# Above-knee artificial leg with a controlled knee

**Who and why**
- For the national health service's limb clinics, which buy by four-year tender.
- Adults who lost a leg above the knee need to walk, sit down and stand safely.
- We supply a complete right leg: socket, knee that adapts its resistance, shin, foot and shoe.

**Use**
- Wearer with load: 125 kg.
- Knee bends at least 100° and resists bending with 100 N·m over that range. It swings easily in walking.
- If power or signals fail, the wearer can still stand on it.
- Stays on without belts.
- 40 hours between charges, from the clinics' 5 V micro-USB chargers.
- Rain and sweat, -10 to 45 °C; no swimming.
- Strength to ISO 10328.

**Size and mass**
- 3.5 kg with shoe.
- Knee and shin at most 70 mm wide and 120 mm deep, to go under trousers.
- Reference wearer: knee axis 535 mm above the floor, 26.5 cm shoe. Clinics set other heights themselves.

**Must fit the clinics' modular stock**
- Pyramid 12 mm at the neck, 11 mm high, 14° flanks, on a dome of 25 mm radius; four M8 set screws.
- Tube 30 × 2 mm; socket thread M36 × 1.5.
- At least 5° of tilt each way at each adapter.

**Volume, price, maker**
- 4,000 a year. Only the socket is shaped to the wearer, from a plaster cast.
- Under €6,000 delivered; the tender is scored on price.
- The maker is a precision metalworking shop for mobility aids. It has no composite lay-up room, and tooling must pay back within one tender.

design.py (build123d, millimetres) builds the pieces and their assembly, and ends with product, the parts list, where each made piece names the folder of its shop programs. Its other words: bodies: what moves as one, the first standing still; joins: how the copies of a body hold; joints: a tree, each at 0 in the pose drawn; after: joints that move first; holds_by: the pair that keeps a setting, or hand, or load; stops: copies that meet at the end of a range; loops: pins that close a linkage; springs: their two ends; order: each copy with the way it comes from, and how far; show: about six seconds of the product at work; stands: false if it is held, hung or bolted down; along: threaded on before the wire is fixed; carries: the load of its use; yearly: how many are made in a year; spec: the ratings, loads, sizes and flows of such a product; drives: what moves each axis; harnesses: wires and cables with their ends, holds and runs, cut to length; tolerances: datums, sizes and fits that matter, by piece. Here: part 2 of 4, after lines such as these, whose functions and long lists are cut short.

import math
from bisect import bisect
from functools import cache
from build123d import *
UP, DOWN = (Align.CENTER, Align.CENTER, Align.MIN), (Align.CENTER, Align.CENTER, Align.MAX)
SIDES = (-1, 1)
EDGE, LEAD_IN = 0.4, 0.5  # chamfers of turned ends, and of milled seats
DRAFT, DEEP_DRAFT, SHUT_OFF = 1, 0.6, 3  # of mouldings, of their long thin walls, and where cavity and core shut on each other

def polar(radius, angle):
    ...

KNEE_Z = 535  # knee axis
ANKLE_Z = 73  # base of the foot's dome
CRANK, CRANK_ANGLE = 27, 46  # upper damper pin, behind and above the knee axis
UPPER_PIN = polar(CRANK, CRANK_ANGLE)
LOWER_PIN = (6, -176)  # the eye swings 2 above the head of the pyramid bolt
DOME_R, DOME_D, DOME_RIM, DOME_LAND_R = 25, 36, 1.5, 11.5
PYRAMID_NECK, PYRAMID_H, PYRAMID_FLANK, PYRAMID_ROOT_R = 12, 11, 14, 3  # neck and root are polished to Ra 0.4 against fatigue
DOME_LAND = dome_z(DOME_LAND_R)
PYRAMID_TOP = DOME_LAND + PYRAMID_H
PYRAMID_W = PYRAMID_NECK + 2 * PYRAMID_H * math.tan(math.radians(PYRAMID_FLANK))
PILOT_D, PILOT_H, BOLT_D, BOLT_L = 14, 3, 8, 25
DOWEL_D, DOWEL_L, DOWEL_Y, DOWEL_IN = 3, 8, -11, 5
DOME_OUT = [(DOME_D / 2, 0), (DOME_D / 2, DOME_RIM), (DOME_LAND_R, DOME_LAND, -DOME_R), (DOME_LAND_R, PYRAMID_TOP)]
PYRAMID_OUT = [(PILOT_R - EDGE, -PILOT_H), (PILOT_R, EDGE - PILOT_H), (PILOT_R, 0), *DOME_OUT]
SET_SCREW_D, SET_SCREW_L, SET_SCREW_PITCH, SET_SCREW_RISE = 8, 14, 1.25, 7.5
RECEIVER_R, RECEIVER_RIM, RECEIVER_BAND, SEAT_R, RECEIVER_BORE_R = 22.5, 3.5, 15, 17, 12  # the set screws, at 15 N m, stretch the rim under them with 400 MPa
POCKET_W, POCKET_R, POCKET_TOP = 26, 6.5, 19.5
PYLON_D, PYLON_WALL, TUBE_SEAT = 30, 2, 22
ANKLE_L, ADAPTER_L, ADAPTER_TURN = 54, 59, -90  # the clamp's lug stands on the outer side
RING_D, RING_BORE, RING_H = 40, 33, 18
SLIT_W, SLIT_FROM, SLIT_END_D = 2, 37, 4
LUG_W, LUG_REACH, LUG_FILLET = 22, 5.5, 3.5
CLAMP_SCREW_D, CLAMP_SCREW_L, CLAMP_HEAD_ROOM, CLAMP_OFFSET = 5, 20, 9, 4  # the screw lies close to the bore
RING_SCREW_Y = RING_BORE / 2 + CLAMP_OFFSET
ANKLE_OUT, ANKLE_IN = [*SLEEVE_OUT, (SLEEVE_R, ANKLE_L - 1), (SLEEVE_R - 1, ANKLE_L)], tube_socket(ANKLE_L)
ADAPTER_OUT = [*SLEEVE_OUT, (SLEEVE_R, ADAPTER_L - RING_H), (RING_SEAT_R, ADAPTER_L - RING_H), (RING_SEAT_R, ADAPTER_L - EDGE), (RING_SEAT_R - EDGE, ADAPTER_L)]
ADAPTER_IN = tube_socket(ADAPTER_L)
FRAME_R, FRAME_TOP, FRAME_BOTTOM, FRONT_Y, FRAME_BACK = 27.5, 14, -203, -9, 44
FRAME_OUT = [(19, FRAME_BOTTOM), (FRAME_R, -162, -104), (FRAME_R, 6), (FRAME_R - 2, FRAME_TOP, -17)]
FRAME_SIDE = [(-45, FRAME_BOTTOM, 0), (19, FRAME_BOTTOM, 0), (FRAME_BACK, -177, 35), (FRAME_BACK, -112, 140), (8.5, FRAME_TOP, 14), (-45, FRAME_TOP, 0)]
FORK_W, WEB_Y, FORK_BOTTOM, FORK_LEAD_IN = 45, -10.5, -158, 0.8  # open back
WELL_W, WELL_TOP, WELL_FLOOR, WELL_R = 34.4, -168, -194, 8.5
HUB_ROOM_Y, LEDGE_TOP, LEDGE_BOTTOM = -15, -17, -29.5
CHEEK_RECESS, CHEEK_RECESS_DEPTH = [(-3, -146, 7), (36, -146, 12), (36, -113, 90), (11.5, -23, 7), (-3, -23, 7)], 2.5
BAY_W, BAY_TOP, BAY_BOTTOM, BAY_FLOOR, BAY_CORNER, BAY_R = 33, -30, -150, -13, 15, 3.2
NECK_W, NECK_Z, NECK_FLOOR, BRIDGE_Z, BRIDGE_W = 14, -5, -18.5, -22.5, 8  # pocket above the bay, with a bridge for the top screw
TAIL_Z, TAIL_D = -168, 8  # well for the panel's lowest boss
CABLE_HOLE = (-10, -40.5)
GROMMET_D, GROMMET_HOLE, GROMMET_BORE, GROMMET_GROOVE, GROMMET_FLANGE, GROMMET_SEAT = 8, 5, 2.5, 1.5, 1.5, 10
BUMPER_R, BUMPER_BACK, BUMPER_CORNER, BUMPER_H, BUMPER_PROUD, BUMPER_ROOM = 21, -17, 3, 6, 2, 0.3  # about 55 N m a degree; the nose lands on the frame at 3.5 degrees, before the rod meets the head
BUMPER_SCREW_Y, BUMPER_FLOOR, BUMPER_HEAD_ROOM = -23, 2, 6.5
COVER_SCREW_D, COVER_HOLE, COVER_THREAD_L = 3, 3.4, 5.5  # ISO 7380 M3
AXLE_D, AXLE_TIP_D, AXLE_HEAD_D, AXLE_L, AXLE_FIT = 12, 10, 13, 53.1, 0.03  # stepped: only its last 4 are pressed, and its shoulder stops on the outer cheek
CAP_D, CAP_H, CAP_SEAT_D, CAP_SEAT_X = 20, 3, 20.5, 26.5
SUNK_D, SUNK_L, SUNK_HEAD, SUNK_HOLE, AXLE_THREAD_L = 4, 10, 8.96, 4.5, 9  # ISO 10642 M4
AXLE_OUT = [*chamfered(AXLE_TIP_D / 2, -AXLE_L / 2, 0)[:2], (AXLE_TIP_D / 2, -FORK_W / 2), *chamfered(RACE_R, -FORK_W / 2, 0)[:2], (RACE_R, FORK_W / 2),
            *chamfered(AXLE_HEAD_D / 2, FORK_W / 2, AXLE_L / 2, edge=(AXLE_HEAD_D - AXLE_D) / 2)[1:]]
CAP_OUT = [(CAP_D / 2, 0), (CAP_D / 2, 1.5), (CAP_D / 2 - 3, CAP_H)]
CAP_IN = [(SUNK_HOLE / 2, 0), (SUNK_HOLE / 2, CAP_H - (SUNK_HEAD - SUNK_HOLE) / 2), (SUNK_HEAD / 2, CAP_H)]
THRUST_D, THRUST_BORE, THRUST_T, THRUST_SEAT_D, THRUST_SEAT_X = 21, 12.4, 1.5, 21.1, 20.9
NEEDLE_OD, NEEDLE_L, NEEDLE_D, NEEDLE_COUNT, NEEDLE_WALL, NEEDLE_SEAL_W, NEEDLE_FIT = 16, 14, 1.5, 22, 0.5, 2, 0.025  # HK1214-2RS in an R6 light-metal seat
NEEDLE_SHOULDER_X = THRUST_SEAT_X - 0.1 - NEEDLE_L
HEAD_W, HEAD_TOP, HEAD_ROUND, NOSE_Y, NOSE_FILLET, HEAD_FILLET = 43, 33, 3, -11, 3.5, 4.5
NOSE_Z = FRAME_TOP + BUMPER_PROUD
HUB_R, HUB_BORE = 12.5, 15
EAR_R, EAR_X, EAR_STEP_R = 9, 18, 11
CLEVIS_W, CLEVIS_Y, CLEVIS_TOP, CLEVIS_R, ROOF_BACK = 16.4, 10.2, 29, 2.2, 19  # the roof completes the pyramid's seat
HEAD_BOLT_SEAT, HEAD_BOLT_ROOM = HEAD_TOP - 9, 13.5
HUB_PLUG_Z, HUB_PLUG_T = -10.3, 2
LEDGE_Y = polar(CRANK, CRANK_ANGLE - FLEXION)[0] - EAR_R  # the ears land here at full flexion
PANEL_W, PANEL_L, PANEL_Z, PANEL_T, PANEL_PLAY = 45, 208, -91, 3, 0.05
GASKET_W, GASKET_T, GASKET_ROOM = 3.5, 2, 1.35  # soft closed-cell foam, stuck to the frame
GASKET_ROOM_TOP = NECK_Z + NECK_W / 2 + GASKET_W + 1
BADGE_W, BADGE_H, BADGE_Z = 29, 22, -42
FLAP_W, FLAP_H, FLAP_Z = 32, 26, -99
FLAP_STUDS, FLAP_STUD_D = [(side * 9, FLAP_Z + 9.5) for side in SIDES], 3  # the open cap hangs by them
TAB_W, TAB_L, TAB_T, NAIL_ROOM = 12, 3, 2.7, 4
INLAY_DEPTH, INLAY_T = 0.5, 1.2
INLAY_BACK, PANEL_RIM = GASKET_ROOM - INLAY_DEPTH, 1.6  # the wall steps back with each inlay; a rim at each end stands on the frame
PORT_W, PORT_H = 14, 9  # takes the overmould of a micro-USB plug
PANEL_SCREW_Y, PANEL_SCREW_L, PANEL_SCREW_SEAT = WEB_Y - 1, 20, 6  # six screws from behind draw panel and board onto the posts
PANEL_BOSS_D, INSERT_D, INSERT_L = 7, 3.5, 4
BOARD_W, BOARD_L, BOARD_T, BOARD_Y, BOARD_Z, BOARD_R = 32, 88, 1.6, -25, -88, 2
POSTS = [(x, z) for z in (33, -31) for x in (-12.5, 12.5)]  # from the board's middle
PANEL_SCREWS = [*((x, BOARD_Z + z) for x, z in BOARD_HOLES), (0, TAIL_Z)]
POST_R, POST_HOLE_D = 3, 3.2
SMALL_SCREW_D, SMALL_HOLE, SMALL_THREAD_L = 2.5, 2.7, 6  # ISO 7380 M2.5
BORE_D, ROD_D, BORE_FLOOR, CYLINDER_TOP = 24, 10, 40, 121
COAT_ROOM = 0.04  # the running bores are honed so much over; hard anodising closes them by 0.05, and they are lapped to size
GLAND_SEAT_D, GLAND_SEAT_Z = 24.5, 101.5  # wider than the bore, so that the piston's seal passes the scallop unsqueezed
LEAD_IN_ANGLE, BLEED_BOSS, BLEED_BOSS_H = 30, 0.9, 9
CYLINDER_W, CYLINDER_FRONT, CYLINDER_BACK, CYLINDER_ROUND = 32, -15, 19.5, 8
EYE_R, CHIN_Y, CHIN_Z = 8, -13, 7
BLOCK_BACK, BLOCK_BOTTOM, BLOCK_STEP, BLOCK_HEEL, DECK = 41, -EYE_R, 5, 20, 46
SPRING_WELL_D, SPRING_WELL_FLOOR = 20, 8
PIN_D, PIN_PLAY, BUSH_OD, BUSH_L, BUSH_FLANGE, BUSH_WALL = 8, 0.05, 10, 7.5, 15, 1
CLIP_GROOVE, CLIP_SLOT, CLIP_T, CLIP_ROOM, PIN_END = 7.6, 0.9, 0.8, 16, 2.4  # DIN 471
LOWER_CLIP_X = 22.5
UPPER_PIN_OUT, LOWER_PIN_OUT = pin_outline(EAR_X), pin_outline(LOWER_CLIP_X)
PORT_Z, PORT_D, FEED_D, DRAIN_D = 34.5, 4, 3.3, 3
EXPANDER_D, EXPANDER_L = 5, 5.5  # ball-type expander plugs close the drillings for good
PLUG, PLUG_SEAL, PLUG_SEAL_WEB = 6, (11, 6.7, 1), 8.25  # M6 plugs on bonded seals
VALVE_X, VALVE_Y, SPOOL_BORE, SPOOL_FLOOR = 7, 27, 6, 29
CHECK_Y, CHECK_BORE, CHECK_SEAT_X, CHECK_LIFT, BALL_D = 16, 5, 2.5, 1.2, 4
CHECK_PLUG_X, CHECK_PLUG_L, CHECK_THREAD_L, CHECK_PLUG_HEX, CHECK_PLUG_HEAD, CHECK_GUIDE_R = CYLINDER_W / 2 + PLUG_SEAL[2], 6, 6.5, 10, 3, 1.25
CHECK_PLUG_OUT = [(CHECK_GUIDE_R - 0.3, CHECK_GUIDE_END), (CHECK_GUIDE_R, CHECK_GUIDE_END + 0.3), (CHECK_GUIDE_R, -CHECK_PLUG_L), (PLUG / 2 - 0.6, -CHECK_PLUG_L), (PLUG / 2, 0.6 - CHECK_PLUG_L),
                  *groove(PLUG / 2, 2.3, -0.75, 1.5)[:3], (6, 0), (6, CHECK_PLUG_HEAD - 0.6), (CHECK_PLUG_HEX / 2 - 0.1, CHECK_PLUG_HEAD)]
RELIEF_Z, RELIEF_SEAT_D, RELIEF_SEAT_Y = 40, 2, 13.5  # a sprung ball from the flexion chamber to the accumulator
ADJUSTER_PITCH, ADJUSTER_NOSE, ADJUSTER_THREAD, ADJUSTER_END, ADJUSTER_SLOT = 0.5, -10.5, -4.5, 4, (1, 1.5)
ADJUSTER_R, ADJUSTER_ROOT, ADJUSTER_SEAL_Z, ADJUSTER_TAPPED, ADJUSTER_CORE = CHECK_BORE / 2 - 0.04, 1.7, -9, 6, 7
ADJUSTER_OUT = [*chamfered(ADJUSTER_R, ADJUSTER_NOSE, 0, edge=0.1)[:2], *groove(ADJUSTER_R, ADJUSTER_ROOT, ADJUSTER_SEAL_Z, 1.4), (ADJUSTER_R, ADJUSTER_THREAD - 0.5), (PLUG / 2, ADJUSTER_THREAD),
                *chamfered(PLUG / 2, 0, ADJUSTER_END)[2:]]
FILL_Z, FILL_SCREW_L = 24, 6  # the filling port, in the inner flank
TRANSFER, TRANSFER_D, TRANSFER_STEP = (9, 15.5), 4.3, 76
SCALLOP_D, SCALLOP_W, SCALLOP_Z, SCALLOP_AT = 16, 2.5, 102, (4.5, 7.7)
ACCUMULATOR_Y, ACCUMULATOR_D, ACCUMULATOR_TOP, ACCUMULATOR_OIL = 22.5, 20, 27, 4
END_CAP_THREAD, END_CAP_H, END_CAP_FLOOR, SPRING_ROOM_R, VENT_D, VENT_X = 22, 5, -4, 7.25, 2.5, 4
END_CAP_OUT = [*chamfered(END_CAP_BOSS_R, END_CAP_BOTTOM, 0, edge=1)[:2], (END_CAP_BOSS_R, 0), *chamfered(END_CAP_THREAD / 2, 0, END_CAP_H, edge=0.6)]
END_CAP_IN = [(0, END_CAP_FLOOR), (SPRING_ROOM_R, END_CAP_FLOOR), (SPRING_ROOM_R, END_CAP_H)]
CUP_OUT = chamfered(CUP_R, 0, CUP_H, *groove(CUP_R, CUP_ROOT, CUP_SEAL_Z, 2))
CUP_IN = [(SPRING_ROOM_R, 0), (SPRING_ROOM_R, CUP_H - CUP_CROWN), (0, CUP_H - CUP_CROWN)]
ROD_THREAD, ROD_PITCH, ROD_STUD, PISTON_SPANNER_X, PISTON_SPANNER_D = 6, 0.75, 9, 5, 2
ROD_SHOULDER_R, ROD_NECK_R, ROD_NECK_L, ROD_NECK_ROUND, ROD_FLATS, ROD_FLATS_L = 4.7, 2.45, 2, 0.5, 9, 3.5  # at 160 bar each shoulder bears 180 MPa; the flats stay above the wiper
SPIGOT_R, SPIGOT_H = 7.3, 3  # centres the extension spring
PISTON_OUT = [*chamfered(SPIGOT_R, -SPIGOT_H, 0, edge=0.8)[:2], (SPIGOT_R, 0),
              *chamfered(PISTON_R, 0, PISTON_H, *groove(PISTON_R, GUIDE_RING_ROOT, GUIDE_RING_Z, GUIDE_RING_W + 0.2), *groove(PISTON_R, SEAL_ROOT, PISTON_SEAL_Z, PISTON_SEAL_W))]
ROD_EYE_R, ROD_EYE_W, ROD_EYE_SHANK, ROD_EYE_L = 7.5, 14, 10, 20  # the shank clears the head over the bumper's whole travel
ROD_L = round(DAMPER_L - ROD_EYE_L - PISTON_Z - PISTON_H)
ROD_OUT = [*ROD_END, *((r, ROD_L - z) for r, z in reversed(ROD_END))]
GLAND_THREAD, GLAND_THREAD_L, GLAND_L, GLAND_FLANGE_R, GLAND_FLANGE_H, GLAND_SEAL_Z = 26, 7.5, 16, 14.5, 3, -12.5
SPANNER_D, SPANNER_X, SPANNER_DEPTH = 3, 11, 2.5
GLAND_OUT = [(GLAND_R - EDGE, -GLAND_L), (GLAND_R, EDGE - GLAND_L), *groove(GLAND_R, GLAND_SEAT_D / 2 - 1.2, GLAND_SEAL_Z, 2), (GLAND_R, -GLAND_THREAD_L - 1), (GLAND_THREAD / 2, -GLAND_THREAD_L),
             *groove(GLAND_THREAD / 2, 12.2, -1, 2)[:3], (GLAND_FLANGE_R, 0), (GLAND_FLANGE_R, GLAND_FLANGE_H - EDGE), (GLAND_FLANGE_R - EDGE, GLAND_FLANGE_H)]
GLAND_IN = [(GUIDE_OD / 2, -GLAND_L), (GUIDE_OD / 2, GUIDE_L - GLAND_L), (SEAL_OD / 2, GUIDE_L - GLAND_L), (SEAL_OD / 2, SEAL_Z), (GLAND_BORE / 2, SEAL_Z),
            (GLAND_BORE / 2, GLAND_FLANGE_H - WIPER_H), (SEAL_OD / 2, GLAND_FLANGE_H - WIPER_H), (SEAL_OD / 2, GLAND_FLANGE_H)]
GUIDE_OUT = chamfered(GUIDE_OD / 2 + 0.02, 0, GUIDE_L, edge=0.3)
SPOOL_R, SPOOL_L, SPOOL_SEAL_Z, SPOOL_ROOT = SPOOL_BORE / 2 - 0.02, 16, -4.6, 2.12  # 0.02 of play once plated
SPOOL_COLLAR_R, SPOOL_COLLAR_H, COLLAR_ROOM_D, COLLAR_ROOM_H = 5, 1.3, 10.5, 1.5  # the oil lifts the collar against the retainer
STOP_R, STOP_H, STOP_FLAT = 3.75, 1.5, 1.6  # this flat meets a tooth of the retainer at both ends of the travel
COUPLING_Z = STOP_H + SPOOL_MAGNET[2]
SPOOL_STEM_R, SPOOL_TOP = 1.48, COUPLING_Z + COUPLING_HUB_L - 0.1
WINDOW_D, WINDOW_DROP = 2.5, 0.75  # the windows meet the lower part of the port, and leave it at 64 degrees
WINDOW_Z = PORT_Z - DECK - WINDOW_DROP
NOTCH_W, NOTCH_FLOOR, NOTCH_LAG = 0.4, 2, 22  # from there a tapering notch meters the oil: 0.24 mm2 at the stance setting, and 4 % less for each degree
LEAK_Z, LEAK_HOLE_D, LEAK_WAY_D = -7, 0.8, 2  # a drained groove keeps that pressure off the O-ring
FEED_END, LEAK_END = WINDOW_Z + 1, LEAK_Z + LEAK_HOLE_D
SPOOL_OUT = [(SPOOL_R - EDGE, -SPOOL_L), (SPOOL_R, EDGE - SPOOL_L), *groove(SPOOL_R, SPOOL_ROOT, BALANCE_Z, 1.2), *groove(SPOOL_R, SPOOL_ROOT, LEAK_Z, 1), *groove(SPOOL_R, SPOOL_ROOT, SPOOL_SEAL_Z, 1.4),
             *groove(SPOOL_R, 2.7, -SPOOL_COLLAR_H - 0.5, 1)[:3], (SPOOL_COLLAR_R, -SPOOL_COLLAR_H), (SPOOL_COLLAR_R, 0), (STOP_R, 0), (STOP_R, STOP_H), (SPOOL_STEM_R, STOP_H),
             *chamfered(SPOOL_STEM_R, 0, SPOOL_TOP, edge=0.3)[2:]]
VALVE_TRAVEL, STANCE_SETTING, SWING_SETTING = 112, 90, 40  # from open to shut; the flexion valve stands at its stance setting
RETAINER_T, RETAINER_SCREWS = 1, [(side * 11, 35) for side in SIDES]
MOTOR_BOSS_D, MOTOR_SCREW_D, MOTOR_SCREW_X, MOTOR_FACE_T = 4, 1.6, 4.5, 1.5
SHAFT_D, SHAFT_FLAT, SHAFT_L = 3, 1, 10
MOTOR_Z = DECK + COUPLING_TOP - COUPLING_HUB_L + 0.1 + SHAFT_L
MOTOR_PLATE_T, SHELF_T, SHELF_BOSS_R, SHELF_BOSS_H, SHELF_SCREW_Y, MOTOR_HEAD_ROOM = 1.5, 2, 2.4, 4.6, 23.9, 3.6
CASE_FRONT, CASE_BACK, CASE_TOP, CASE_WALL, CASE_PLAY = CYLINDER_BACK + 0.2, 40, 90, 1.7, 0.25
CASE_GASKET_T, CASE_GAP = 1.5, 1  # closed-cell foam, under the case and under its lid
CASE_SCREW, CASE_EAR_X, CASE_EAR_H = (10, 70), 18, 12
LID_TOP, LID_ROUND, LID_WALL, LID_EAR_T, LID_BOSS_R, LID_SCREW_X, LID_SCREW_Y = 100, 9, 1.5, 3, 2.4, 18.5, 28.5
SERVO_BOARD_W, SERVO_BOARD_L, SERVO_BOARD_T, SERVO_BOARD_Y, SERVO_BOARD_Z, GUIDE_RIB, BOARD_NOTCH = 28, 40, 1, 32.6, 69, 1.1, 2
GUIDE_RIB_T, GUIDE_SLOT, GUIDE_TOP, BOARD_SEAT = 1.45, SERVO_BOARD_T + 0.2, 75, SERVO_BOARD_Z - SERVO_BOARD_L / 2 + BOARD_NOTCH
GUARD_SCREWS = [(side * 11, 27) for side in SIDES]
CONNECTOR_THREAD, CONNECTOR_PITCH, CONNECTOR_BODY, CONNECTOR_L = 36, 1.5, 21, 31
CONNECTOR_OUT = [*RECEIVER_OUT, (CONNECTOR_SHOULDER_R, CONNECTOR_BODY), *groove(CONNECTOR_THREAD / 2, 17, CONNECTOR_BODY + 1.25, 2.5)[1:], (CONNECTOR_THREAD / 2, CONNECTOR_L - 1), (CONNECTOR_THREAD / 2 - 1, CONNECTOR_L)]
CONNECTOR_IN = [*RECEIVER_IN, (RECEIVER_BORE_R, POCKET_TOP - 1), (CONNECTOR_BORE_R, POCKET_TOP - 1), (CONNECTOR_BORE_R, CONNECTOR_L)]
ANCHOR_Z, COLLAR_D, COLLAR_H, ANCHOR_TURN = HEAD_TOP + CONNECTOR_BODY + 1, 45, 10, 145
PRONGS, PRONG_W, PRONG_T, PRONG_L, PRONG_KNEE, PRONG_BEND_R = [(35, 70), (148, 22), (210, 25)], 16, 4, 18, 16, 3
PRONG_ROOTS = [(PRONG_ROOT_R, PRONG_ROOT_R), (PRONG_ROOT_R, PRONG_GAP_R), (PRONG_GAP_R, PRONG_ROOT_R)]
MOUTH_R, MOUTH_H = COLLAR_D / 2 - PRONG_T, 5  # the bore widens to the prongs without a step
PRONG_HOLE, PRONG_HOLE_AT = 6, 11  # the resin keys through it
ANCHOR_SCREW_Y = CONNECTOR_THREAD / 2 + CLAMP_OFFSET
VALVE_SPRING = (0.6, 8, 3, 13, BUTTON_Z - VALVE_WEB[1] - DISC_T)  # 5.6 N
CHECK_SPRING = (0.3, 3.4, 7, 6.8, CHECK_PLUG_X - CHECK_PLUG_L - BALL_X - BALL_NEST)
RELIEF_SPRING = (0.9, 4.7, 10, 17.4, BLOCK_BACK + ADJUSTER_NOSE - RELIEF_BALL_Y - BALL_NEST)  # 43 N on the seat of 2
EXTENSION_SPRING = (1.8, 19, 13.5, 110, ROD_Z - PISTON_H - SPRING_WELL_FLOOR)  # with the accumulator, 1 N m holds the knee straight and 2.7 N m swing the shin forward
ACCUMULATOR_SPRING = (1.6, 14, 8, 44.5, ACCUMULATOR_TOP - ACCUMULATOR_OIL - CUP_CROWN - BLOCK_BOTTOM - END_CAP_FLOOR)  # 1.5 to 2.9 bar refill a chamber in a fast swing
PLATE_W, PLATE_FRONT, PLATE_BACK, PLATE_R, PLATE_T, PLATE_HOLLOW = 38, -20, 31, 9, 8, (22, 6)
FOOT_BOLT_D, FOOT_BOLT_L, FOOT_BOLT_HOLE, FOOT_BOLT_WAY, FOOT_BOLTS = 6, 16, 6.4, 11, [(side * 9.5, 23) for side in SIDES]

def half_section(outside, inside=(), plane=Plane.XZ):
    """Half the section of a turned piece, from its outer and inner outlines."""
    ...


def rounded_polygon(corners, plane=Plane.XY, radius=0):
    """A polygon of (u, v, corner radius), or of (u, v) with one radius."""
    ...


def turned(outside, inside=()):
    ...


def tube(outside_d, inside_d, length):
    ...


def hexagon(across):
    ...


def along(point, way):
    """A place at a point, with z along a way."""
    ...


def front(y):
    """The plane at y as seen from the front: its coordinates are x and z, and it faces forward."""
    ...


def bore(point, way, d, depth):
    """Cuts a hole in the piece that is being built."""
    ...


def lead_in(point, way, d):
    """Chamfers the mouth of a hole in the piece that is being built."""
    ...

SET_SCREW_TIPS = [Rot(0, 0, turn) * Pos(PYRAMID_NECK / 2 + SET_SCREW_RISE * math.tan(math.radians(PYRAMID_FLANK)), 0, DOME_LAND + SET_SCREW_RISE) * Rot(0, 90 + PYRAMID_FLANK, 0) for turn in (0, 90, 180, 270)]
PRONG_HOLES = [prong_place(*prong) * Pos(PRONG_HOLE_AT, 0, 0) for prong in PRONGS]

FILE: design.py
def coil(wire, outer, coils, free, fitted):
    return tube(outer, outer - 2 * wire, fitted)


def make_valve_spring():
    return coil(*VALVE_SPRING)


# ---- Adapters and pylon
def collar_plan(d, screw_y):
    """A ring's outline with the lug for its clamp screw toward +y."""
    with BuildSketch() as plan:
        Circle(d / 2)
        Rectangle(LUG_W, screw_y + LUG_REACH, align=(Align.CENTER, Align.MIN))
        fillet(plan.vertices().filter_by(lambda v: abs(abs(v.X) - LUG_W / 2) < 0.01 and v.Y < d / 2), LUG_FILLET)
        fillet(plan.vertices().group_by(Axis.Y)[-1], 0.7)
    return plan.sketch


def split_collar(screw_y, height):
    """Cuts the slit of the collar that is being built, and the hole and thread of its screw."""
    Box(SLIT_W, screw_y + LUG_REACH, 3 * height, align=(Align.CENTER, Align.MIN, Align.CENTER), mode=Mode.SUBTRACT)
    bore((0, screw_y, height / 2), (1, 0, 0), CLAMP_SCREW_D + 0.5, LUG_W / 2)
    bore((LUG_W / 2, screw_y, height / 2), (1, 0, 0), CLAMP_HEAD_ROOM, LUG_W)
    bore((0, screw_y, height / 2), (-1, 0, 0), CLAMP_SCREW_D, LUG_W / 2 + 1.5)


def prong_side(slope):
    """A prong's section: a post on the collar that bends outward."""
    root, run, through = Vector(COLLAR_D / 2, PRONG_KNEE), Vector(*polar(PRONG_L, slope)), Vector(*polar(PRONG_T, slope + 90))
    heel = root + Vector(-PRONG_T, PRONG_T * math.tan(math.radians(45 - slope / 2)))
    corners = [(root, PRONG_BEND_R), (root + run, PRONG_T / 3), (root + run + through, PRONG_T / 3), (heel, PRONG_BEND_R + PRONG_T)]
    return rounded_polygon([(heel.X, COLLAR_H), (root.X, COLLAR_H), *((corner.X, corner.Y, radius) for corner, radius in corners)], Plane.XZ)


def prong_front(roots):
    """A prong's outline seen along its radius: each flank sweeps into the collar."""
    flanks = [[(side * COLLAR_D, 0), (side * COLLAR_D, COLLAR_H), (side * PRONG_W / 2, COLLAR_H, radius), (side * PRONG_W / 2, COLLAR_D)] for side, radius in zip(SIDES, roots)]
    return rounded_polygon(flanks[1] + flanks[0][::-1], Plane.YZ)


def prong(slope, roots):
    with BuildPart() as piece:
        revolve(prong_side(slope).rotate(Axis.Z, -45), Axis.Z, 90)
        extrude(prong_front(roots), COLLAR_D, both=True, mode=Mode.INTERSECT)
    return piece.part


def anchor_casting(bore_d):
    with BuildPart() as anchor:
        extrude(collar_plan(COLLAR_D, ANCHOR_SCREW_Y), COLLAR_H)
        Hole(bore_d / 2)
        with Locations((0, 0, COLLAR_H)):
            Cone(MOUTH_R - MOUTH_H / 2, MOUTH_R, MOUTH_H, align=DOWN, mode=Mode.SUBTRACT)
        add([Rot(0, 0, angle) * prong(slope, roots) for (angle, slope), roots in zip(PRONGS, PRONG_ROOTS)])
    return anchor.part


def make_socket_anchor():
    with BuildPart() as anchor:
        add(anchor_casting(CONNECTOR_THREAD))  # M36 x 1.5
        split_collar(ANCHOR_SCREW_Y, COLLAR_H)
        with Locations(*PRONG_HOLES):
            Cylinder(PRONG_HOLE / 2, 3 * PRONG_T, mode=Mode.SUBTRACT)
    return anchor.part


def receiver(outside, inside):
    """A turned body with the pyramid's pocket and four set-screw threads."""
    with BuildPart() as piece:
        revolve(half_section(outside, inside), Axis.Z)
        extrude(receiver_pocket(), POCKET_TOP, mode=Mode.SUBTRACT)
        with Locations(*SET_SCREW_TIPS):
            Cylinder(SET_SCREW_D / 2, RECEIVER_R, align=UP, mode=Mode.SUBTRACT)
    return piece.part


def receiver_pocket():
    with BuildSketch() as pocket:
        RectangleRounded(POCKET_W, POCKET_W, POCKET_R)
    return pocket.sketch


def make_threaded_receiver():
    return receiver(CONNECTOR_OUT, CONNECTOR_IN)


def make_ankle_receiver():
    return receiver(ANKLE_OUT, ANKLE_IN)


def make_tube_adapter():
    with BuildPart() as adapter:
        add(receiver(ADAPTER_OUT, ADAPTER_IN))
        with Locations((0, 0, SLIT_FROM)):
            Box(SLIT_W, RECEIVER_R, ADAPTER_L, align=(Align.CENTER, Align.MIN, Align.MIN), mode=Mode.SUBTRACT)
        bore((0, 0, SLIT_FROM), (0, 1, 0), SLIT_END_D, RECEIVER_R)
    return adapter.part


def make_clamp_ring():
    with BuildPart() as ring:
        extrude(collar_plan(RING_D, RING_SCREW_Y), RING_H)
        Hole(RING_BORE / 2)
        split_collar(RING_SCREW_Y, RING_H)
    return ring.part


def pyramid(outline):
    """A turned dome whose boss is cut to the four undercut flanks."""
    with BuildPart() as piece:
        revolve(half_section(outline), Axis.Z)
        flank = [(PYRAMID_NECK / 2, DOME_LAND, PYRAMID_ROOT_R), (DOME_D / 2, DOME_LAND), (DOME_D / 2, PYRAMID_TOP), (PYRAMID_W / 2, PYRAMID_TOP)]
        for turn in (0, 90, 180, 270):
            extrude(rounded_polygon(flank, Plane.XZ.rotated((0, 0, turn))), DOME_D / 2, both=True, mode=Mode.SUBTRACT)
    return piece.part


def make_knee_pyramid():
    with BuildPart() as piece:
        add(pyramid(PYRAMID_OUT))
        Hole(BOLT_D / 2)
        bore((0, DOWEL_Y, 0), (0, 0, 1), DOWEL_D + 0.1, DOWEL_L - DOWEL_IN + 0.5)
    return piece.part


def plate_plan():
    with BuildSketch() as plan:
        with Locations((0, PLATE_FRONT)):
            RectangleRounded(PLATE_W, PLATE_BACK - PLATE_FRONT, PLATE_R, align=(Align.CENTER, Align.MIN))
    return plan.sketch


def make_foot_pyramid():
    with BuildPart() as piece:
        add(pyramid(DOME_OUT))
        extrude(plate_plan(), -PLATE_T)
        with Locations(*FOOT_BOLTS):
            Hole(FOOT_BOLT_D / 2)
        bore((0, 0, -PLATE_T), (0, 0, 1), *PLATE_HOLLOW)
    return piece.part


PYLON_L = KNEE_Z + FRAME_BOTTOM - ANKLE_Z - 2 * TUBE_SEAT


def make_pylon():
    return tube(PYLON_D, PYLON_D - 2 * PYLON_WALL, PYLON_L)


# ---- Knee frame and its covers
FRONT_AXIS = Axis((0, FRONT_Y, 0), (0, 0, 1))


def frame_half(lift=0):
    """Half the frame as seen from the front, or the outline that stands off it by lift."""
    return half_section([(r + lift, *rest) for r, *rest in FRAME_OUT], plane=front(FRONT_Y))


def fork_plan(top):
    """The open back between the cheeks, which narrows to the well of the lower damper eye."""
    half = [(WELL_W / 2, WELL_FLOOR, WELL_R), (WELL_W / 2, WELL_TOP, 4), (FORK_W / 2, FORK_BOTTOM, WELL_R), (FORK_W / 2, top, WELL_R)]
    return rounded_polygon(half + [(-x, z, r) for x, z, r in reversed(half)], Plane.XZ)


def hub_room_plan():
    return rounded_polygon([(-FORK_W / 2, LEDGE_TOP, 5.2), (FORK_W / 2, LEDGE_TOP, 5.2), (FORK_W / 2, 2 * FRAME_TOP), (-FORK_W / 2, 2 * FRAME_TOP)], Plane.XZ)


def bay_outline(grow=0):
    return patch(BAY_W + 2 * grow, BAY_TOP - BAY_BOTTOM + 2 * grow, (BAY_TOP + BAY_BOTTOM) / 2, BAY_CORNER + grow)


def upright_slot(width, top, bottom):
    with BuildSketch(Plane.XZ) as plan:
        with Locations((0, (top + bottom) / 2)):
            SlotOverall(top - bottom, width, rotation=90)
    return plan.sketch


def bay_mouth(grow=0):
    """The electronics bay with its neck, down to the board's underside."""
    return bay_outline(grow) + upright_slot(NECK_W + 2 * grow, NECK_Z + NECK_W / 2 + grow, BAY_TOP - 2 * NECK_W)


def bay_plan():
    """The bay under the board, between its posts."""
    with BuildSketch(Plane.XZ) as plan:
        add(Plane.XZ.to_local_coords(bay_outline()))
        for x, z in POSTS:
            with Locations((math.copysign(BAY_W / 2, x), BOARD_Z + z)):
                SlotCenterToCenter(BAY_W - 2 * abs(x), 2 * POST_R, mode=Mode.SUBTRACT)
        fillet(plan.vertices().filter_by(lambda v: abs(v.X) > BAY_W / 2 - 0.01 and any(abs(v.Y - BOARD_Z - z) < POST_R + 0.01 for _, z in POSTS)), BAY_R)
    return plan.sketch


def neck_plan():
    return upright_slot(NECK_W, BRIDGE_Z - BRIDGE_W / 2, BAY_TOP - NECK_W)


def bumper_plan(play=0):
    with BuildSketch() as plan:
        with Locations((0, NOSE_Y)):
            Circle(BUMPER_R + play)
        with Locations((0, BUMPER_BACK + play)):
            Rectangle(3 * BUMPER_R, 2 * BUMPER_R, align=(Align.CENTER, Align.MIN), mode=Mode.SUBTRACT)
        fillet(plan.vertices().group_by(Axis.Y)[-1], BUMPER_CORNER + play)
    return plan.sketch


def patch(width, height, z, radius=None):
    """An ellipse or a rounded rectangle on the knee's middle line, as seen from the front."""
    with BuildSketch(Plane.XZ) as plan:
        with Locations((0, z)):
            RectangleRounded(width, height, radius) if radius else Ellipse(width / 2, height / 2)
    return plan.sketch


def pocket(plan, floor, way):
    """Cuts a front-view plan out of the piece that is being built, from y = floor backward (1) or forward (-1)."""
    extrude(Pos(0, floor, 0) * plan, 80, dir=(0, way, 0), mode=Mode.SUBTRACT)


def make_frame():
    with BuildPart() as frame:
        revolve(frame_half(), FRONT_AXIS)
        split(bisect_by=front(FRONT_Y))
        for half in (frame_half(), frame_half().mirror(Plane.YZ)):
            extrude(half, FRAME_BACK - FRONT_Y + 1, dir=(0, 1, 0))
        extrude(rounded_polygon(FRAME_SIDE, Plane.YZ), 2 * FRAME_R, both=True, mode=Mode.INTERSECT)
        pocket(fork_plan(2 * FRAME_TOP), LEDGE_Y, 1)
        pocket(fork_plan(LEDGE_BOTTOM), WEB_Y, 1)
        pocket(hub_room_plan(), HUB_ROOM_Y, 1)
        with BuildSketch(Plane.XY.offset(FRAME_TOP - FORK_LEAD_IN)):  # leads the head and its washers in between the cheeks
            with Locations((0, HUB_ROOM_Y + FORK_LEAD_IN)):
                RectangleRounded(FORK_W, FRAME_BACK, 2, align=(Align.CENTER, Align.MIN))
        extrude(amount=2 * FORK_LEAD_IN, taper=-45, mode=Mode.SUBTRACT)
        pocket(bay_mouth(), BOARD_Y, -1)
        pocket(bay_plan(), BAY_FLOOR, -1)
        pocket(neck_plan(), NECK_FLOOR, -1)
        bore((0, NECK_FLOOR, NECK_Z), (0, -1, 0), NECK_W, FRAME_R)
        bore((0, BOARD_Y - BOARD_T, TAIL_Z), (0, -1, 0), TAIL_D, FRAME_R)
        bore((CABLE_HOLE[0], BAY_FLOOR, CABLE_HOLE[1]), (0, 1, 0), GROMMET_HOLE, WEB_Y - BAY_FLOOR)
        bore((CABLE_HOLE[0], BAY_FLOOR + GROMMET_GROOVE, CABLE_HOLE[1]), (0, 1, 0), GROMMET_SEAT, GROMMET_FLANGE)
        for x, z in PANEL_SCREWS:
            bore((x, PANEL_SCREW_Y, z), (0, -1, 0), POST_HOLE_D, FRAME_R)
            bore((x, PANEL_SCREW_Y, z), (0, 1, 0), PANEL_SCREW_SEAT, FRAME_R)
        for side, seat in zip(SIDES, (AXLE_TIP_D, AXLE_HEAD_D)):
            extrude(rounded_polygon(CHEEK_RECESS, Plane.YZ.offset(side * FRAME_R)), CHEEK_RECESS_DEPTH, both=True, mode=Mode.SUBTRACT)
            bore((0, 0, 0), (side, 0, 0), seat - AXLE_FIT, FRAME_R)
            bore((side * CAP_SEAT_X, 0, 0), (side, 0, 0), CAP_SEAT_D, CAP_H)
            bore((0, *LOWER_PIN), (side, 0, 0), PIN_D, FRAME_R)
            bore((side * LOWER_CLIP_X, *LOWER_PIN), (side, 0, 0), CLIP_ROOM, FRAME_R)
            lead_in((side * LOWER_CLIP_X, *LOWER_PIN), (-side, 0, 0), PIN_D)
        lead_in((CAP_SEAT_X, 0, 0), (-1, 0, 0), AXLE_HEAD_D)
        lead_in((-FORK_W / 2, 0, 0), (-1, 0, 0), AXLE_TIP_D - LEAD_IN)
        extrude(Pos(0, 0, NOSE_Z - BUMPER_H) * bumper_plan(BUMPER_ROOM), BUMPER_H, mode=Mode.SUBTRACT)
        bore((0, BUMPER_SCREW_Y, NOSE_Z - BUMPER_H), (0, 0, -1), COVER_SCREW_D, COVER_THREAD_L)
        bore((0, 0, FRAME_BOTTOM), (0, 0, 1), BOLT_D + 0.5, WELL_FLOOR - FRAME_BOTTOM)
        bore((0, 0, FRAME_BOTTOM), (0, 0, 1), PILOT_D, PILOT_H + 0.5)
        lead_in((0, 0, FRAME_BOTTOM), (0, 0, 1), PILOT_D)
        bore((0, DOWEL_Y, FRAME_BOTTOM), (0, 0, 1), DOWEL_D, DOWEL_IN)
    return frame.part


def skin(plan, inner, outer):
    """A curved patch that lies between two distances off the frame's front."""
    with BuildPart() as piece:
        revolve(frame_half(outer), FRONT_AXIS)
        extrude(Pos(0, FRONT_Y - 1, 0) * plan, 2 * FRAME_R, dir=(0, -1, 0), mode=Mode.INTERSECT)
        revolve(frame_half(inner), FRONT_AXIS, mode=Mode.SUBTRACT)
    return piece.part


def gasket_plan():
    return (bay_mouth(GASKET_W) & patch(PANEL_W - 1.6, PANEL_L, PANEL_Z)) - bay_mouth()


def make_panel_gasket():
    land = skin(gasket_plan(), 0, GASKET_T).faces().filter_by(GeomType.CYLINDER).filter_by(lambda face: abs((face.radius or 0) - FRAME_R) < 0.01)
    with BuildPart() as gasket:
        thicken(land, -GASKET_T)
    return gasket.part


def stud_plans(d):
    return [Pos(x, 0, 0) * patch(d, d, z) for x, z in FLAP_STUDS]


def tab_plan(play=0, beyond=0):
    return patch(TAB_W + 2 * play, 2 * TAB_L + beyond, FLAP_Z - (FLAP_H + beyond) / 2, 2)


def panel_outline():
    """All that lies within the panel's edge, which is drafted toward the front."""
    with BuildPart() as column:
        for ahead in (-PANEL_T, FRAME_R):
            less = 2 * ahead * math.tan(math.radians(DRAFT))
            with BuildSketch(front(BOARD_Y - ahead)):
                with Locations((0, PANEL_Z)):
                    Ellipse((PANEL_W - less) / 2, (PANEL_L - less) / 2)
        loft(ruled=True)
    return column.part

def make_front_panel():
    seats = [along((x, BOARD_Y - BOARD_T, z), (0, -1, 0)) for x, z in PANEL_SCREWS]
    with BuildSketch(Plane.XZ) as hollow:  # beside the gasket it runs out through the edge
        with Locations((0, PANEL_Z)):
            Ellipse(PANEL_W / 2 - PANEL_RIM, PANEL_L / 2 - PANEL_RIM)
        with Locations((0, (GASKET_ROOM_TOP + BAY_BOTTOM) / 2)):
            Rectangle(PANEL_W + 2, GASKET_ROOM_TOP - BAY_BOTTOM)
    with BuildPart() as bosses:
        with Locations(*seats):
            Cone(PANEL_BOSS_D / 2, PANEL_BOSS_D / 2 + FRAME_R * math.tan(math.radians(DRAFT)), FRAME_R, align=UP)
        revolve(frame_half(PANEL_T / 2), FRONT_AXIS, mode=Mode.INTERSECT)
    with BuildPart() as pins:  # holes for heat-set inserts, cored down to the wall
        with Locations(*seats):
            Cone(INSERT_D / 2, INSERT_D / 2 - FRAME_R * math.tan(math.radians(DEEP_DRAFT)), FRAME_R, align=UP)
        revolve(frame_half(GASKET_ROOM), FRONT_AXIS, mode=Mode.INTERSECT)
    with BuildPart() as panel:
        revolve(frame_half(PANEL_T), FRONT_AXIS)
        add(panel_outline(), mode=Mode.INTERSECT)
        revolve(frame_half(PANEL_PLAY), FRONT_AXIS, mode=Mode.SUBTRACT)
        add(skin(hollow.sketch, -1, GASKET_ROOM), mode=Mode.SUBTRACT)
        for plan in (patch(BADGE_W + 3, BADGE_H + 3, BADGE_Z), patch(FLAP_W + 3, FLAP_H + 3, FLAP_Z, 2) + tab_plan(2, NAIL_ROOM + 1.5)):
            add(skin(plan & bay_outline(-0.2), INLAY_BACK, PANEL_T / 2))
        add(bosses.part)
        add(pins.part, mode=Mode.SUBTRACT)
        for plan in (patch(BADGE_W + 0.5, BADGE_H + 0.5, BADGE_Z), patch(FLAP_W + 0.5, FLAP_H + 0.5, FLAP_Z, 2) + tab_plan(0.5, NAIL_ROOM)):
            add(skin(plan, PANEL_T - INLAY_DEPTH, 2 * PANEL_T), mode=Mode.SUBTRACT)
        pocket(patch(PORT_W, PORT_H, FLAP_Z, 3), BOARD_Y, -1)
        for x, z in FLAP_STUDS:
            bore((x, BOARD_Y, z), (0, -1, 0), FLAP_STUD_D, FRAME_R)
    return panel.part


def make_badge():
    return skin(patch(BADGE_W, BADGE_H, BADGE_Z), PANEL_T - INLAY_DEPTH + 0.05, PANEL_T - INLAY_DEPTH + INLAY_T)


def make_charging_cap():
    seat = PANEL_T - INLAY_DEPTH
    with BuildPart() as cap:
        add(skin(patch(FLAP_W, FLAP_H, FLAP_Z, 2), seat, seat + INLAY_T))
        hollow = patch(PORT_W - 2.6, PORT_H - 2.6, FLAP_Z, 1.7)
        add(skin(patch(PORT_W, PORT_H, FLAP_Z, 3) - hollow, INLAY_BACK - 0.5, seat + INLAY_T / 2))
        add(skin(patch(PORT_W + 0.8, PORT_H + 0.8, FLAP_Z, 3.4) - hollow, INLAY_BACK - 1, INLAY_BACK))  # the bead snaps behind the port's rim
        add(skin(tab_plan(), seat, seat + TAB_T))
        for shank, head in zip(stud_plans(FLAP_STUD_D), stud_plans(FLAP_STUD_D + 1.2)):
            add([skin(shank, INLAY_BACK - 0.5, seat + INLAY_T / 2), skin(head, INLAY_BACK - 1.5, INLAY_BACK)])
    return cap.part


def make_bumper():
    with BuildPart() as bumper:
        extrude(bumper_plan(), BUMPER_H, taper=DRAFT)
        with Locations((0, BUMPER_SCREW_Y, BUMPER_H)):
            CounterBoreHole(COVER_HOLE / 2, BUMPER_HEAD_ROOM / 2, BUMPER_H - BUMPER_FLOOR)
    return bumper.part


# ---- Knee head and pivot
def head_side():
    """The head as seen from the side: nose, hub and the ear of the damper pin."""
    with BuildSketch(Plane.YZ) as side:
        Polygon((NOSE_Y - HEAD_W / 2 - 1, HEAD_TOP), (NOSE_Y - HEAD_W / 2 - 1, NOSE_Z), (-HUB_R, NOSE_Z), (-HUB_R, 0), (HUB_R - 1, 0), (HUB_R - 1, UPPER_PIN[1]),
                (UPPER_PIN[0] + EAR_R, UPPER_PIN[1]), (UPPER_PIN[0] + EAR_R, HEAD_TOP), align=None)
        fillet(side.vertices().sort_by_distance((UPPER_PIN[0] + EAR_R, HEAD_TOP, 0))[0], EAR_R)
        fillet(side.vertices().sort_by_distance((-HUB_R, NOSE_Z, 0))[0], NOSE_FILLET)
        Circle(HUB_R)
        with Locations(UPPER_PIN):
            Circle(EAR_R)
        hub, ear = HUB_R + HEAD_FILLET, EAR_R + HEAD_FILLET
        waist = Vector(*polar(hub, CRANK_ANGLE - math.degrees(math.acos((hub**2 + CRANK**2 - ear**2) / (2 * hub * CRANK)))))  # centre of the blend that touches hub and ear
        ends = [waist + (Vector(centre) - waist).normalized() * HEAD_FILLET for centre in ((0, 0), UPPER_PIN)]
        with BuildLine():
            RadiusArc(*ends, HEAD_FILLET)
            Polyline(ends[1], UPPER_PIN, (0, 0), ends[0])
        make_face()
    return side.sketch


def clevis_plan():
    return rounded_polygon([(-CLEVIS_W / 2, -2 * HUB_R), (CLEVIS_W / 2, -2 * HUB_R), (CLEVIS_W / 2, CLEVIS_TOP, CLEVIS_R), (-CLEVIS_W / 2, CLEVIS_TOP, CLEVIS_R)], Plane.XZ)


def ear_step(x=0):
    """The step round the damper pin, open at the back and the top."""
    y, z = (v - EAR_STEP_R for v in UPPER_PIN)
    return rounded_polygon([(y, z, EAR_STEP_R), (HEAD_W, z), (HEAD_W, HEAD_W), (y, HEAD_W)], Plane.YZ.offset(x))


def head_plan():
    with BuildSketch() as plan:
        with Locations((0, NOSE_Y + HEAD_W / 2)):
            SlotCenterToCenter(HEAD_W, HEAD_W, rotation=90)
    return plan.sketch


def make_knee_head():
    with BuildPart() as head:
        extrude(head_plan(), HEAD_TOP, both=True)
        fillet(head.edges().group_by(Axis.Z)[-1], HEAD_ROUND)
        extrude(head_side(), HEAD_W, both=True, mode=Mode.INTERSECT)
        pocket(clevis_plan(), CLEVIS_Y, 1)
        with Locations((0, ROOF_BACK, 0)):
            Box(CLEVIS_W, HEAD_W, 3 * HEAD_TOP, align=(Align.CENTER, Align.MIN, Align.CENTER), mode=Mode.SUBTRACT)
        bore((-HEAD_W / 2, 0, 0), (1, 0, 0), HUB_BORE, HEAD_W)
        bore((-HEAD_W / 2, *UPPER_PIN), (1, 0, 0), PIN_D, HEAD_W)
        for side in SIDES:
            bore((side * NEEDLE_SHOULDER_X, 0, 0), (side, 0, 0), NEEDLE_OD - NEEDLE_FIT, HEAD_W)
            bore((side * THRUST_SEAT_X, 0, 0), (side, 0, 0), THRUST_SEAT_D, HEAD_W)
            lead_in((side * THRUST_SEAT_X, 0, 0), (-side, 0, 0), NEEDLE_OD)
            extrude(ear_step(side * EAR_X), HEAD_W, dir=(side, 0, 0), mode=Mode.SUBTRACT)
            lead_in((side * EAR_X, *UPPER_PIN), (-side, 0, 0), PIN_D)
        bore((0, 0, HEAD_BOLT_SEAT), (0, 0, -1), HEAD_BOLT_ROOM, HEAD_W)
        bore((0, 0, HEAD_TOP), (0, 0, -1), BOLT_D + 0.5, HEAD_TOP)
        bore((0, 0, HEAD_TOP), (0, 0, -1), PILOT_D, PILOT_H + 0.5)
        lead_in((0, 0, HEAD_TOP), (0, 0, -1), PILOT_D)
        bore((0, DOWEL_Y, HEAD_TOP), (0, 0, -1), DOWEL_D, DOWEL_IN)
    return head.part


def make_knee_axle():
    with BuildPart() as axle:
        revolve(half_section(AXLE_OUT), Axis.Z)
        for side in SIDES:
            bore((0, 0, side * AXLE_L / 2), (0, 0, -side), SUNK_D, AXLE_THREAD_L)
    return axle.part


def make_axle_cap():
    return turned(CAP_OUT, CAP_IN)


def make_thrust_washer():
    return tube(THRUST_D, THRUST_BORE, THRUST_T)


def make_hub_plug():
    return tube(HEAD_BOLT_ROOM - 0.1, 0, HUB_PLUG_T)


# ---- Damper
def cylinder_side():
    boss, low_back = CYLINDER_TOP - BLEED_BOSS_H, BLOCK_BACK - BLOCK_STEP
    return rounded_polygon([(-5, BLOCK_BOTTOM, EYE_R), (low_back, BLOCK_BOTTOM), (low_back, BLOCK_HEEL - 2 * BLOCK_STEP, 10), (BLOCK_BACK, BLOCK_HEEL), (BLOCK_BACK, DECK), (CYLINDER_BACK, DECK),
                            (CYLINDER_BACK, boss - 3, 10), (CYLINDER_BACK + BLEED_BOSS, boss), (CYLINDER_BACK + BLEED_BOSS, CYLINDER_TOP),
                            (CYLINDER_FRONT, CYLINDER_TOP), (CYLINDER_FRONT, BORE_FLOOR - 4), (CHIN_Y, CHIN_Z)], Plane.YZ)


# x of each way drilled from the back, and the y at which it ends: flexion port, extension port
REAR_PORTS = [(-VALVE_X, 4), (VALVE_X, CHECK_Y)]
# Cones that lead an O-ring into a bore: y, z, the way in, and the diameter at the mouth
LEAD_INS = [(0, CYLINDER_TOP - GLAND_THREAD_L - 2, -1, GLAND_THREAD - 1), (0, GLAND_SEAT_Z, -1, GLAND_SEAT_D), (ACCUMULATOR_Y, BLOCK_BOTTOM + END_CAP_H + 1.5, 1, END_CAP_THREAD - 1)]


def make_cylinder():
    with BuildPart() as cylinder:
        with Locations((0, CYLINDER_FRONT, -EYE_R - 1)):
            Box(CYLINDER_W, 2 * BLOCK_BACK, 2 * CYLINDER_TOP, align=(Align.CENTER, Align.MIN, Align.MIN))
        fillet(cylinder.edges().filter_by(Axis.Z).group_by(Axis.Y)[0], CYLINDER_ROUND)
        extrude(cylinder_side(), CYLINDER_W, both=True, mode=Mode.INTERSECT)
        bore((-CYLINDER_W / 2, 0, 0), (1, 0, 0), BUSH_OD, CYLINDER_W)
        bore((0, 0, BORE_FLOOR), (0, 0, 1), BORE_D + COAT_ROOM, CYLINDER_TOP)
        bore((0, 0, SPRING_WELL_FLOOR), (0, 0, 1), SPRING_WELL_D, BORE_FLOOR)
        bore((0, 0, GLAND_SEAT_Z), (0, 0, 1), GLAND_SEAT_D, CYLINDER_TOP)
        bore((0, 0, CYLINDER_TOP), (0, 0, -1), GLAND_THREAD, GLAND_THREAD_L + 2)
        bore((*TRANSFER, PORT_Z), (0, 0, 1), PORT_D, CYLINDER_TOP)
        bore((*TRANSFER, TRANSFER_STEP), (0, 0, 1), TRANSFER_D, CYLINDER_TOP)
        bore((*TRANSFER, CYLINDER_TOP), (0, 0, -1), EXPANDER_D, EXPANDER_L)
        bore((*SCALLOP_AT, SCALLOP_Z), (0, 0, 1), SCALLOP_D, SCALLOP_W)  # opens the rod side into the transfer way
        bore((0, ACCUMULATOR_Y, BLOCK_BOTTOM), (0, 0, 1), ACCUMULATOR_D + COAT_ROOM, ACCUMULATOR_TOP - BLOCK_BOTTOM)
        bore((0, ACCUMULATOR_Y, BLOCK_BOTTOM), (0, 0, 1), END_CAP_THREAD, END_CAP_H + 1.5)
        for y, z, inward, wide in LEAD_INS:
            with Locations(along((0, y, z), (0, 0, inward))):
                Cone(wide / 2, wide / 2 - 1, 1 / math.tan(math.radians(LEAD_IN_ANGLE)), align=UP, mode=Mode.SUBTRACT)
        bore((0, CHECK_Y, ACCUMULATOR_TOP), (0, 0, 1), FEED_D, RELIEF_Z - ACCUMULATOR_TOP)
        bore((-CYLINDER_W / 2, CHECK_Y, PORT_Z), (1, 0, 0), DRAIN_D, CYLINDER_W)
        bore((0, 0, RELIEF_Z), (0, 1, 0), RELIEF_SEAT_D, BLOCK_BACK)
        bore((0, RELIEF_SEAT_Y, RELIEF_Z), (0, 1, 0), CHECK_BORE, BLOCK_BACK)
        bore((0, BLOCK_BACK, RELIEF_Z), (0, -1, 0), PLUG - ADJUSTER_PITCH, ADJUSTER_CORE)
        bore((0, BLOCK_BACK, RELIEF_Z), (0, -1, 0), PLUG, ADJUSTER_TAPPED)
        bore((0, 0, FILL_Z), (1, 0, 0), PLUG, CYLINDER_W)
        for x, z in GUARD_SCREWS:
            bore((x, BLOCK_BACK, z), (0, -1, 0), COVER_SCREW_D, COVER_THREAD_L)
        for side in SIDES:
            bore((side * VALVE_X, VALVE_Y, SPOOL_FLOOR), (0, 0, 1), SPOOL_BORE + COAT_ROOM, DECK - SPOOL_FLOOR)
            with Locations((side * VALVE_X, VALVE_Y, SPOOL_FLOOR)):
                Cone(0, (SPOOL_BORE + COAT_ROOM) / 2, 0.3 * SPOOL_BORE, align=DOWN, mode=Mode.SUBTRACT)  # the drill's point
            bore((side * VALVE_X, VALVE_Y, DECK), (0, 0, -1), COLLAR_ROOM_D, COLLAR_ROOM_H)
            lead_in((side * VALVE_X, VALVE_Y, DECK - COLLAR_ROOM_H), (0, 0, -1), SPOOL_BORE)
            bore((side * VALVE_X, VALVE_Y, ACCUMULATOR_TOP), (0, 0, 1), DRAIN_D, SPOOL_FLOOR - ACCUMULATOR_TOP)
            bore((side * CHECK_SEAT_X, CHECK_Y, PORT_Z), (side, 0, 0), CHECK_BORE, CYLINDER_W)
            bore((side * CYLINDER_W / 2, CHECK_Y, PORT_Z), (-side, 0, 0), PLUG, CHECK_THREAD_L)
            bore((side * CYLINDER_W / 2, *CASE_SCREW), (-side, 0, 0), COVER_SCREW_D, COVER_THREAD_L)
            lead_in((side * CYLINDER_W / 2, 0, 0), (-side, 0, 0), BUSH_OD)
        for x, y in REAR_PORTS:
            bore((x, BLOCK_BACK, PORT_Z), (0, -1, 0), PORT_D, BLOCK_BACK - y)
            bore((x, BLOCK_BACK, PORT_Z), (0, -1, 0), EXPANDER_D, EXPANDER_L)
        for x, y in RETAINER_SCREWS:
            bore((x, y, DECK), (0, 0, -1), SMALL_SCREW_D, SMALL_THREAD_L)
    return cylinder.part


def make_gland():
    with BuildPart() as gland:
        revolve(half_section(GLAND_OUT, GLAND_IN), Axis.Z)
        for side in SIDES:
            bore((side * SPANNER_X, 0, GLAND_FLANGE_H), (0, 0, -1), SPANNER_D, SPANNER_DEPTH)
    return gland.part


def make_rod_guide():
    with BuildPart() as guide:
        revolve(half_section(GUIDE_OUT), Axis.Z)
        Hole(ROD_D / 2)
    return guide.part


def make_piston():
    with BuildPart() as piston:
        revolve(half_section(PISTON_OUT), Axis.Z)
        Hole(ROD_THREAD / 2)
        for side in SIDES:
            bore((side * PISTON_SPANNER_X, 0, -SPIGOT_H), (0, 0, 1), PISTON_SPANNER_D, SPANNER_DEPTH)
    return piston.part


def make_piston_rod():
    with BuildPart() as rod:
        revolve(half_section(ROD_OUT), Axis.Z)
        fillet(rod.edges().filter_by(GeomType.CIRCLE).filter_by(lambda edge: abs(edge.radius - ROD_NECK_R) < 0.01), ROD_NECK_ROUND)
        with Locations(*[(side * (ROD_FLATS + ROD_D) / 2, 0, ROD_L) for side in SIDES]):
            Box(ROD_D, ROD_D, 2 * ROD_FLATS_L, mode=Mode.SUBTRACT)
    return rod.part


def rod_eye_side():
    with BuildSketch(Plane.YZ) as side:
        Circle(ROD_EYE_R)
        Rectangle(ROD_EYE_SHANK, ROD_EYE_L, align=(Align.CENTER, Align.MAX))
        fillet(side.vertices().filter_by(lambda v: -ROD_EYE_R < v.Y < -1), 6)
    return side.sketch


def make_rod_eye():
    with BuildPart() as eye:
        extrude(rod_eye_side(), ROD_EYE_W / 2, both=True)
        bore((-ROD_EYE_W / 2, 0, 0), (1, 0, 0), BUSH_OD, ROD_EYE_W)
        for side in SIDES:
            lead_in((side * ROD_EYE_W / 2, 0, 0), (-side, 0, 0), BUSH_OD)
        bore((0, 0, -ROD_EYE_L), (0, 0, 1), ROD_THREAD, ROD_STUD + 2)
    return eye.part


def make_upper_pin():
    return turned(UPPER_PIN_OUT)


def make_lower_pin():
    return turned(LOWER_PIN_OUT)


def make_accumulator_piston():
    return turned(CUP_OUT, CUP_IN)


def make_accumulator_spring():
    return coil(*ACCUMULATOR_SPRING)


def make_end_cap():
    with BuildPart() as cap:
        revolve(half_section(END_CAP_OUT, END_CAP_IN), Axis.Z)
        with Locations((-VENT_X, 0), (VENT_X, 0)):
            Hole(VENT_D / 2)  # vents, which also take a pin spanner
    return cap.part


def make_check_spring():
    return coil(*CHECK_SPRING)


def make_check_plug():
    with BuildPart() as plug:
        revolve(half_section(CHECK_PLUG_OUT), Axis.Z)
        extrude(hexagon(CHECK_PLUG_HEX), CHECK_PLUG_X, both=True, mode=Mode.INTERSECT)
    return plug.part


def make_relief_adjuster():
    width, depth = ADJUSTER_SLOT
    with BuildPart() as adjuster:
        revolve(half_section(ADJUSTER_OUT), Axis.Z)
        with Locations((0, 0, ADJUSTER_END)):
            Box(2 * PLUG, width, 2 * depth, mode=Mode.SUBTRACT)
    return adjuster.part


def make_relief_spring():
    return coil(*RELIEF_SPRING)


def make_extension_spring():
    return coil(*EXTENSION_SPRING)


NOTCH = Rot(0, 0, -NOTCH_LAG) * Pos(0, -NOTCH_FLOOR, WINDOW_Z)
SPOOL_FLATS = [(STOP_FLAT, 0), (SHAFT_FLAT, COUPLING_Z)]  # distance from the axis, and the height at which each starts


def make_valve_spool():
    with BuildPart() as spool:
        revolve(half_section(SPOOL_OUT), Axis.Z)
        bore((0, 0, -SPOOL_L), (0, 0, 1), FEED_D, SPOOL_L + FEED_END)
        bore((0, -SPOOL_BORE / 2, WINDOW_Z), (0, 1, 0), WINDOW_D, SPOOL_BORE)  # two opposed windows
        with Locations(NOTCH):
            Box(SPOOL_BORE, SPOOL_R, NOTCH_W, align=(Align.CENTER, Align.MAX, Align.CENTER), mode=Mode.SUBTRACT)
        bore((0, 0, -SPOOL_L), (0, 0, 1), LEAK_WAY_D, SPOOL_L + LEAK_END)
        bore((0, 0, LEAK_Z), (0, -1, 0), LEAK_HOLE_D, SPOOL_BORE)
        with Locations(*[(0, flat, z) for flat, z in SPOOL_FLATS]):
            Box(2 * STOP_R, STOP_R, SPOOL_TOP, align=(Align.CENTER, Align.MIN, Align.MIN), mode=Mode.SUBTRACT)
    return spool.part


def case_plan(inset=0, back=CASE_BACK):
    """The outline of the servo case, or one that lies so far inside it."""
    half = CYLINDER_W / 2 - inset
    return rounded_polygon([(-half, CASE_FRONT + inset), (half, CASE_FRONT + inset), (half, min(back, CASE_BACK - inset)), (-half, min(back, CASE_BACK - inset))], radius=0.5 if inset else 1.5)


def make_spool_retainer():
    with BuildSketch() as window:
        Circle(STOP_R + 0.2)
        beyond = [Rot(0, 0, turn) * Pos(0, STOP_FLAT) * Rectangle(4 * STOP_R, 2 * STOP_R, align=(Align.CENTER, Align.MIN), mode=Mode.PRIVATE) for turn in (0, VALVE_TRAVEL)]
        add(beyond[0] & beyond[1], mode=Mode.SUBTRACT)
    with BuildPart() as retainer:
        with BuildSketch():
            add(case_plan(CASE_WALL + CASE_PLAY))
            with Locations(*[(side * VALVE_X, VALVE_Y) for side in SIDES]):
                add(window.sketch, mode=Mode.SUBTRACT)
            with Locations(*RETAINER_SCREWS):
                Circle(SMALL_HOLE / 2, mode=Mode.SUBTRACT)
        extrude(amount=RETAINER_T)
    return retainer.part


MOTOR_SCREWS = [(side * VALVE_X + end * MOTOR_SCREW_X, VALVE_Y) for side in SIDES for end in SIDES]
SHELF_TOP, SHELF_BACK = MOTOR_Z - MOTOR_PLATE_T, SERVO_BOARD_Y + (SERVO_BOARD_T - GUIDE_SLOT) / 2 - GUIDE_RIB_T


def motor_plate_blank():
    with BuildPart() as plate:
        extrude(case_plan(CASE_WALL + CASE_PLAY, SHELF_BACK - CASE_PLAY), MOTOR_PLATE_T)
        with Locations(*[(side * VALVE_X, VALVE_Y) for side in SIDES]):
            Hole(MOTOR_BOSS_D / 2 + 0.1)
        with Locations(*MOTOR_SCREWS):
            Hole(MOTOR_SCREW_D / 2 + 0.1)
    return plate.part


def make_motor_plate():
    with BuildPart() as plate:
        add(motor_plate_blank())
        with Locations((0, SHELF_SCREW_Y)):
            Hole(SMALL_SCREW_D / 2)
    return plate.part


def make_case_gasket():
    with BuildPart() as gasket:
        extrude(case_plan() - case_plan(CASE_WALL), CASE_GASKET_T)
    return gasket.part


def lid_ears():
    with BuildSketch() as plan:
        with Locations((0, LID_SCREW_Y)):
            SlotCenterToCenter(2 * LID_SCREW_X, 2 * LID_BOSS_R)
    return plan.sketch


def band(y0, y1, half=CYLINDER_W):
    return rounded_polygon([(-half, y0), (half, y0), (half, y1), (-half, y1)])


def case_under_shelf(shelf, seat):
    """All that lies under two levels: one ahead of the board's guides, and one at the board."""
    with BuildPart() as under:
        with Locations(Pos(0, SHELF_BACK - CASE_PLAY, SHELF_TOP) * Rot(SHUT_OFF, 0, 0)):
            Box(CYLINDER_W, CYLINDER_W, CASE_TOP, align=(Align.CENTER, Align.MAX, Align.CENTER))
        split(bisect_by=Plane.XY.offset(shelf), keep=Keep.BOTTOM)
        Box(CYLINDER_W, 2 * CASE_BACK, seat, align=UP)
    return under.part
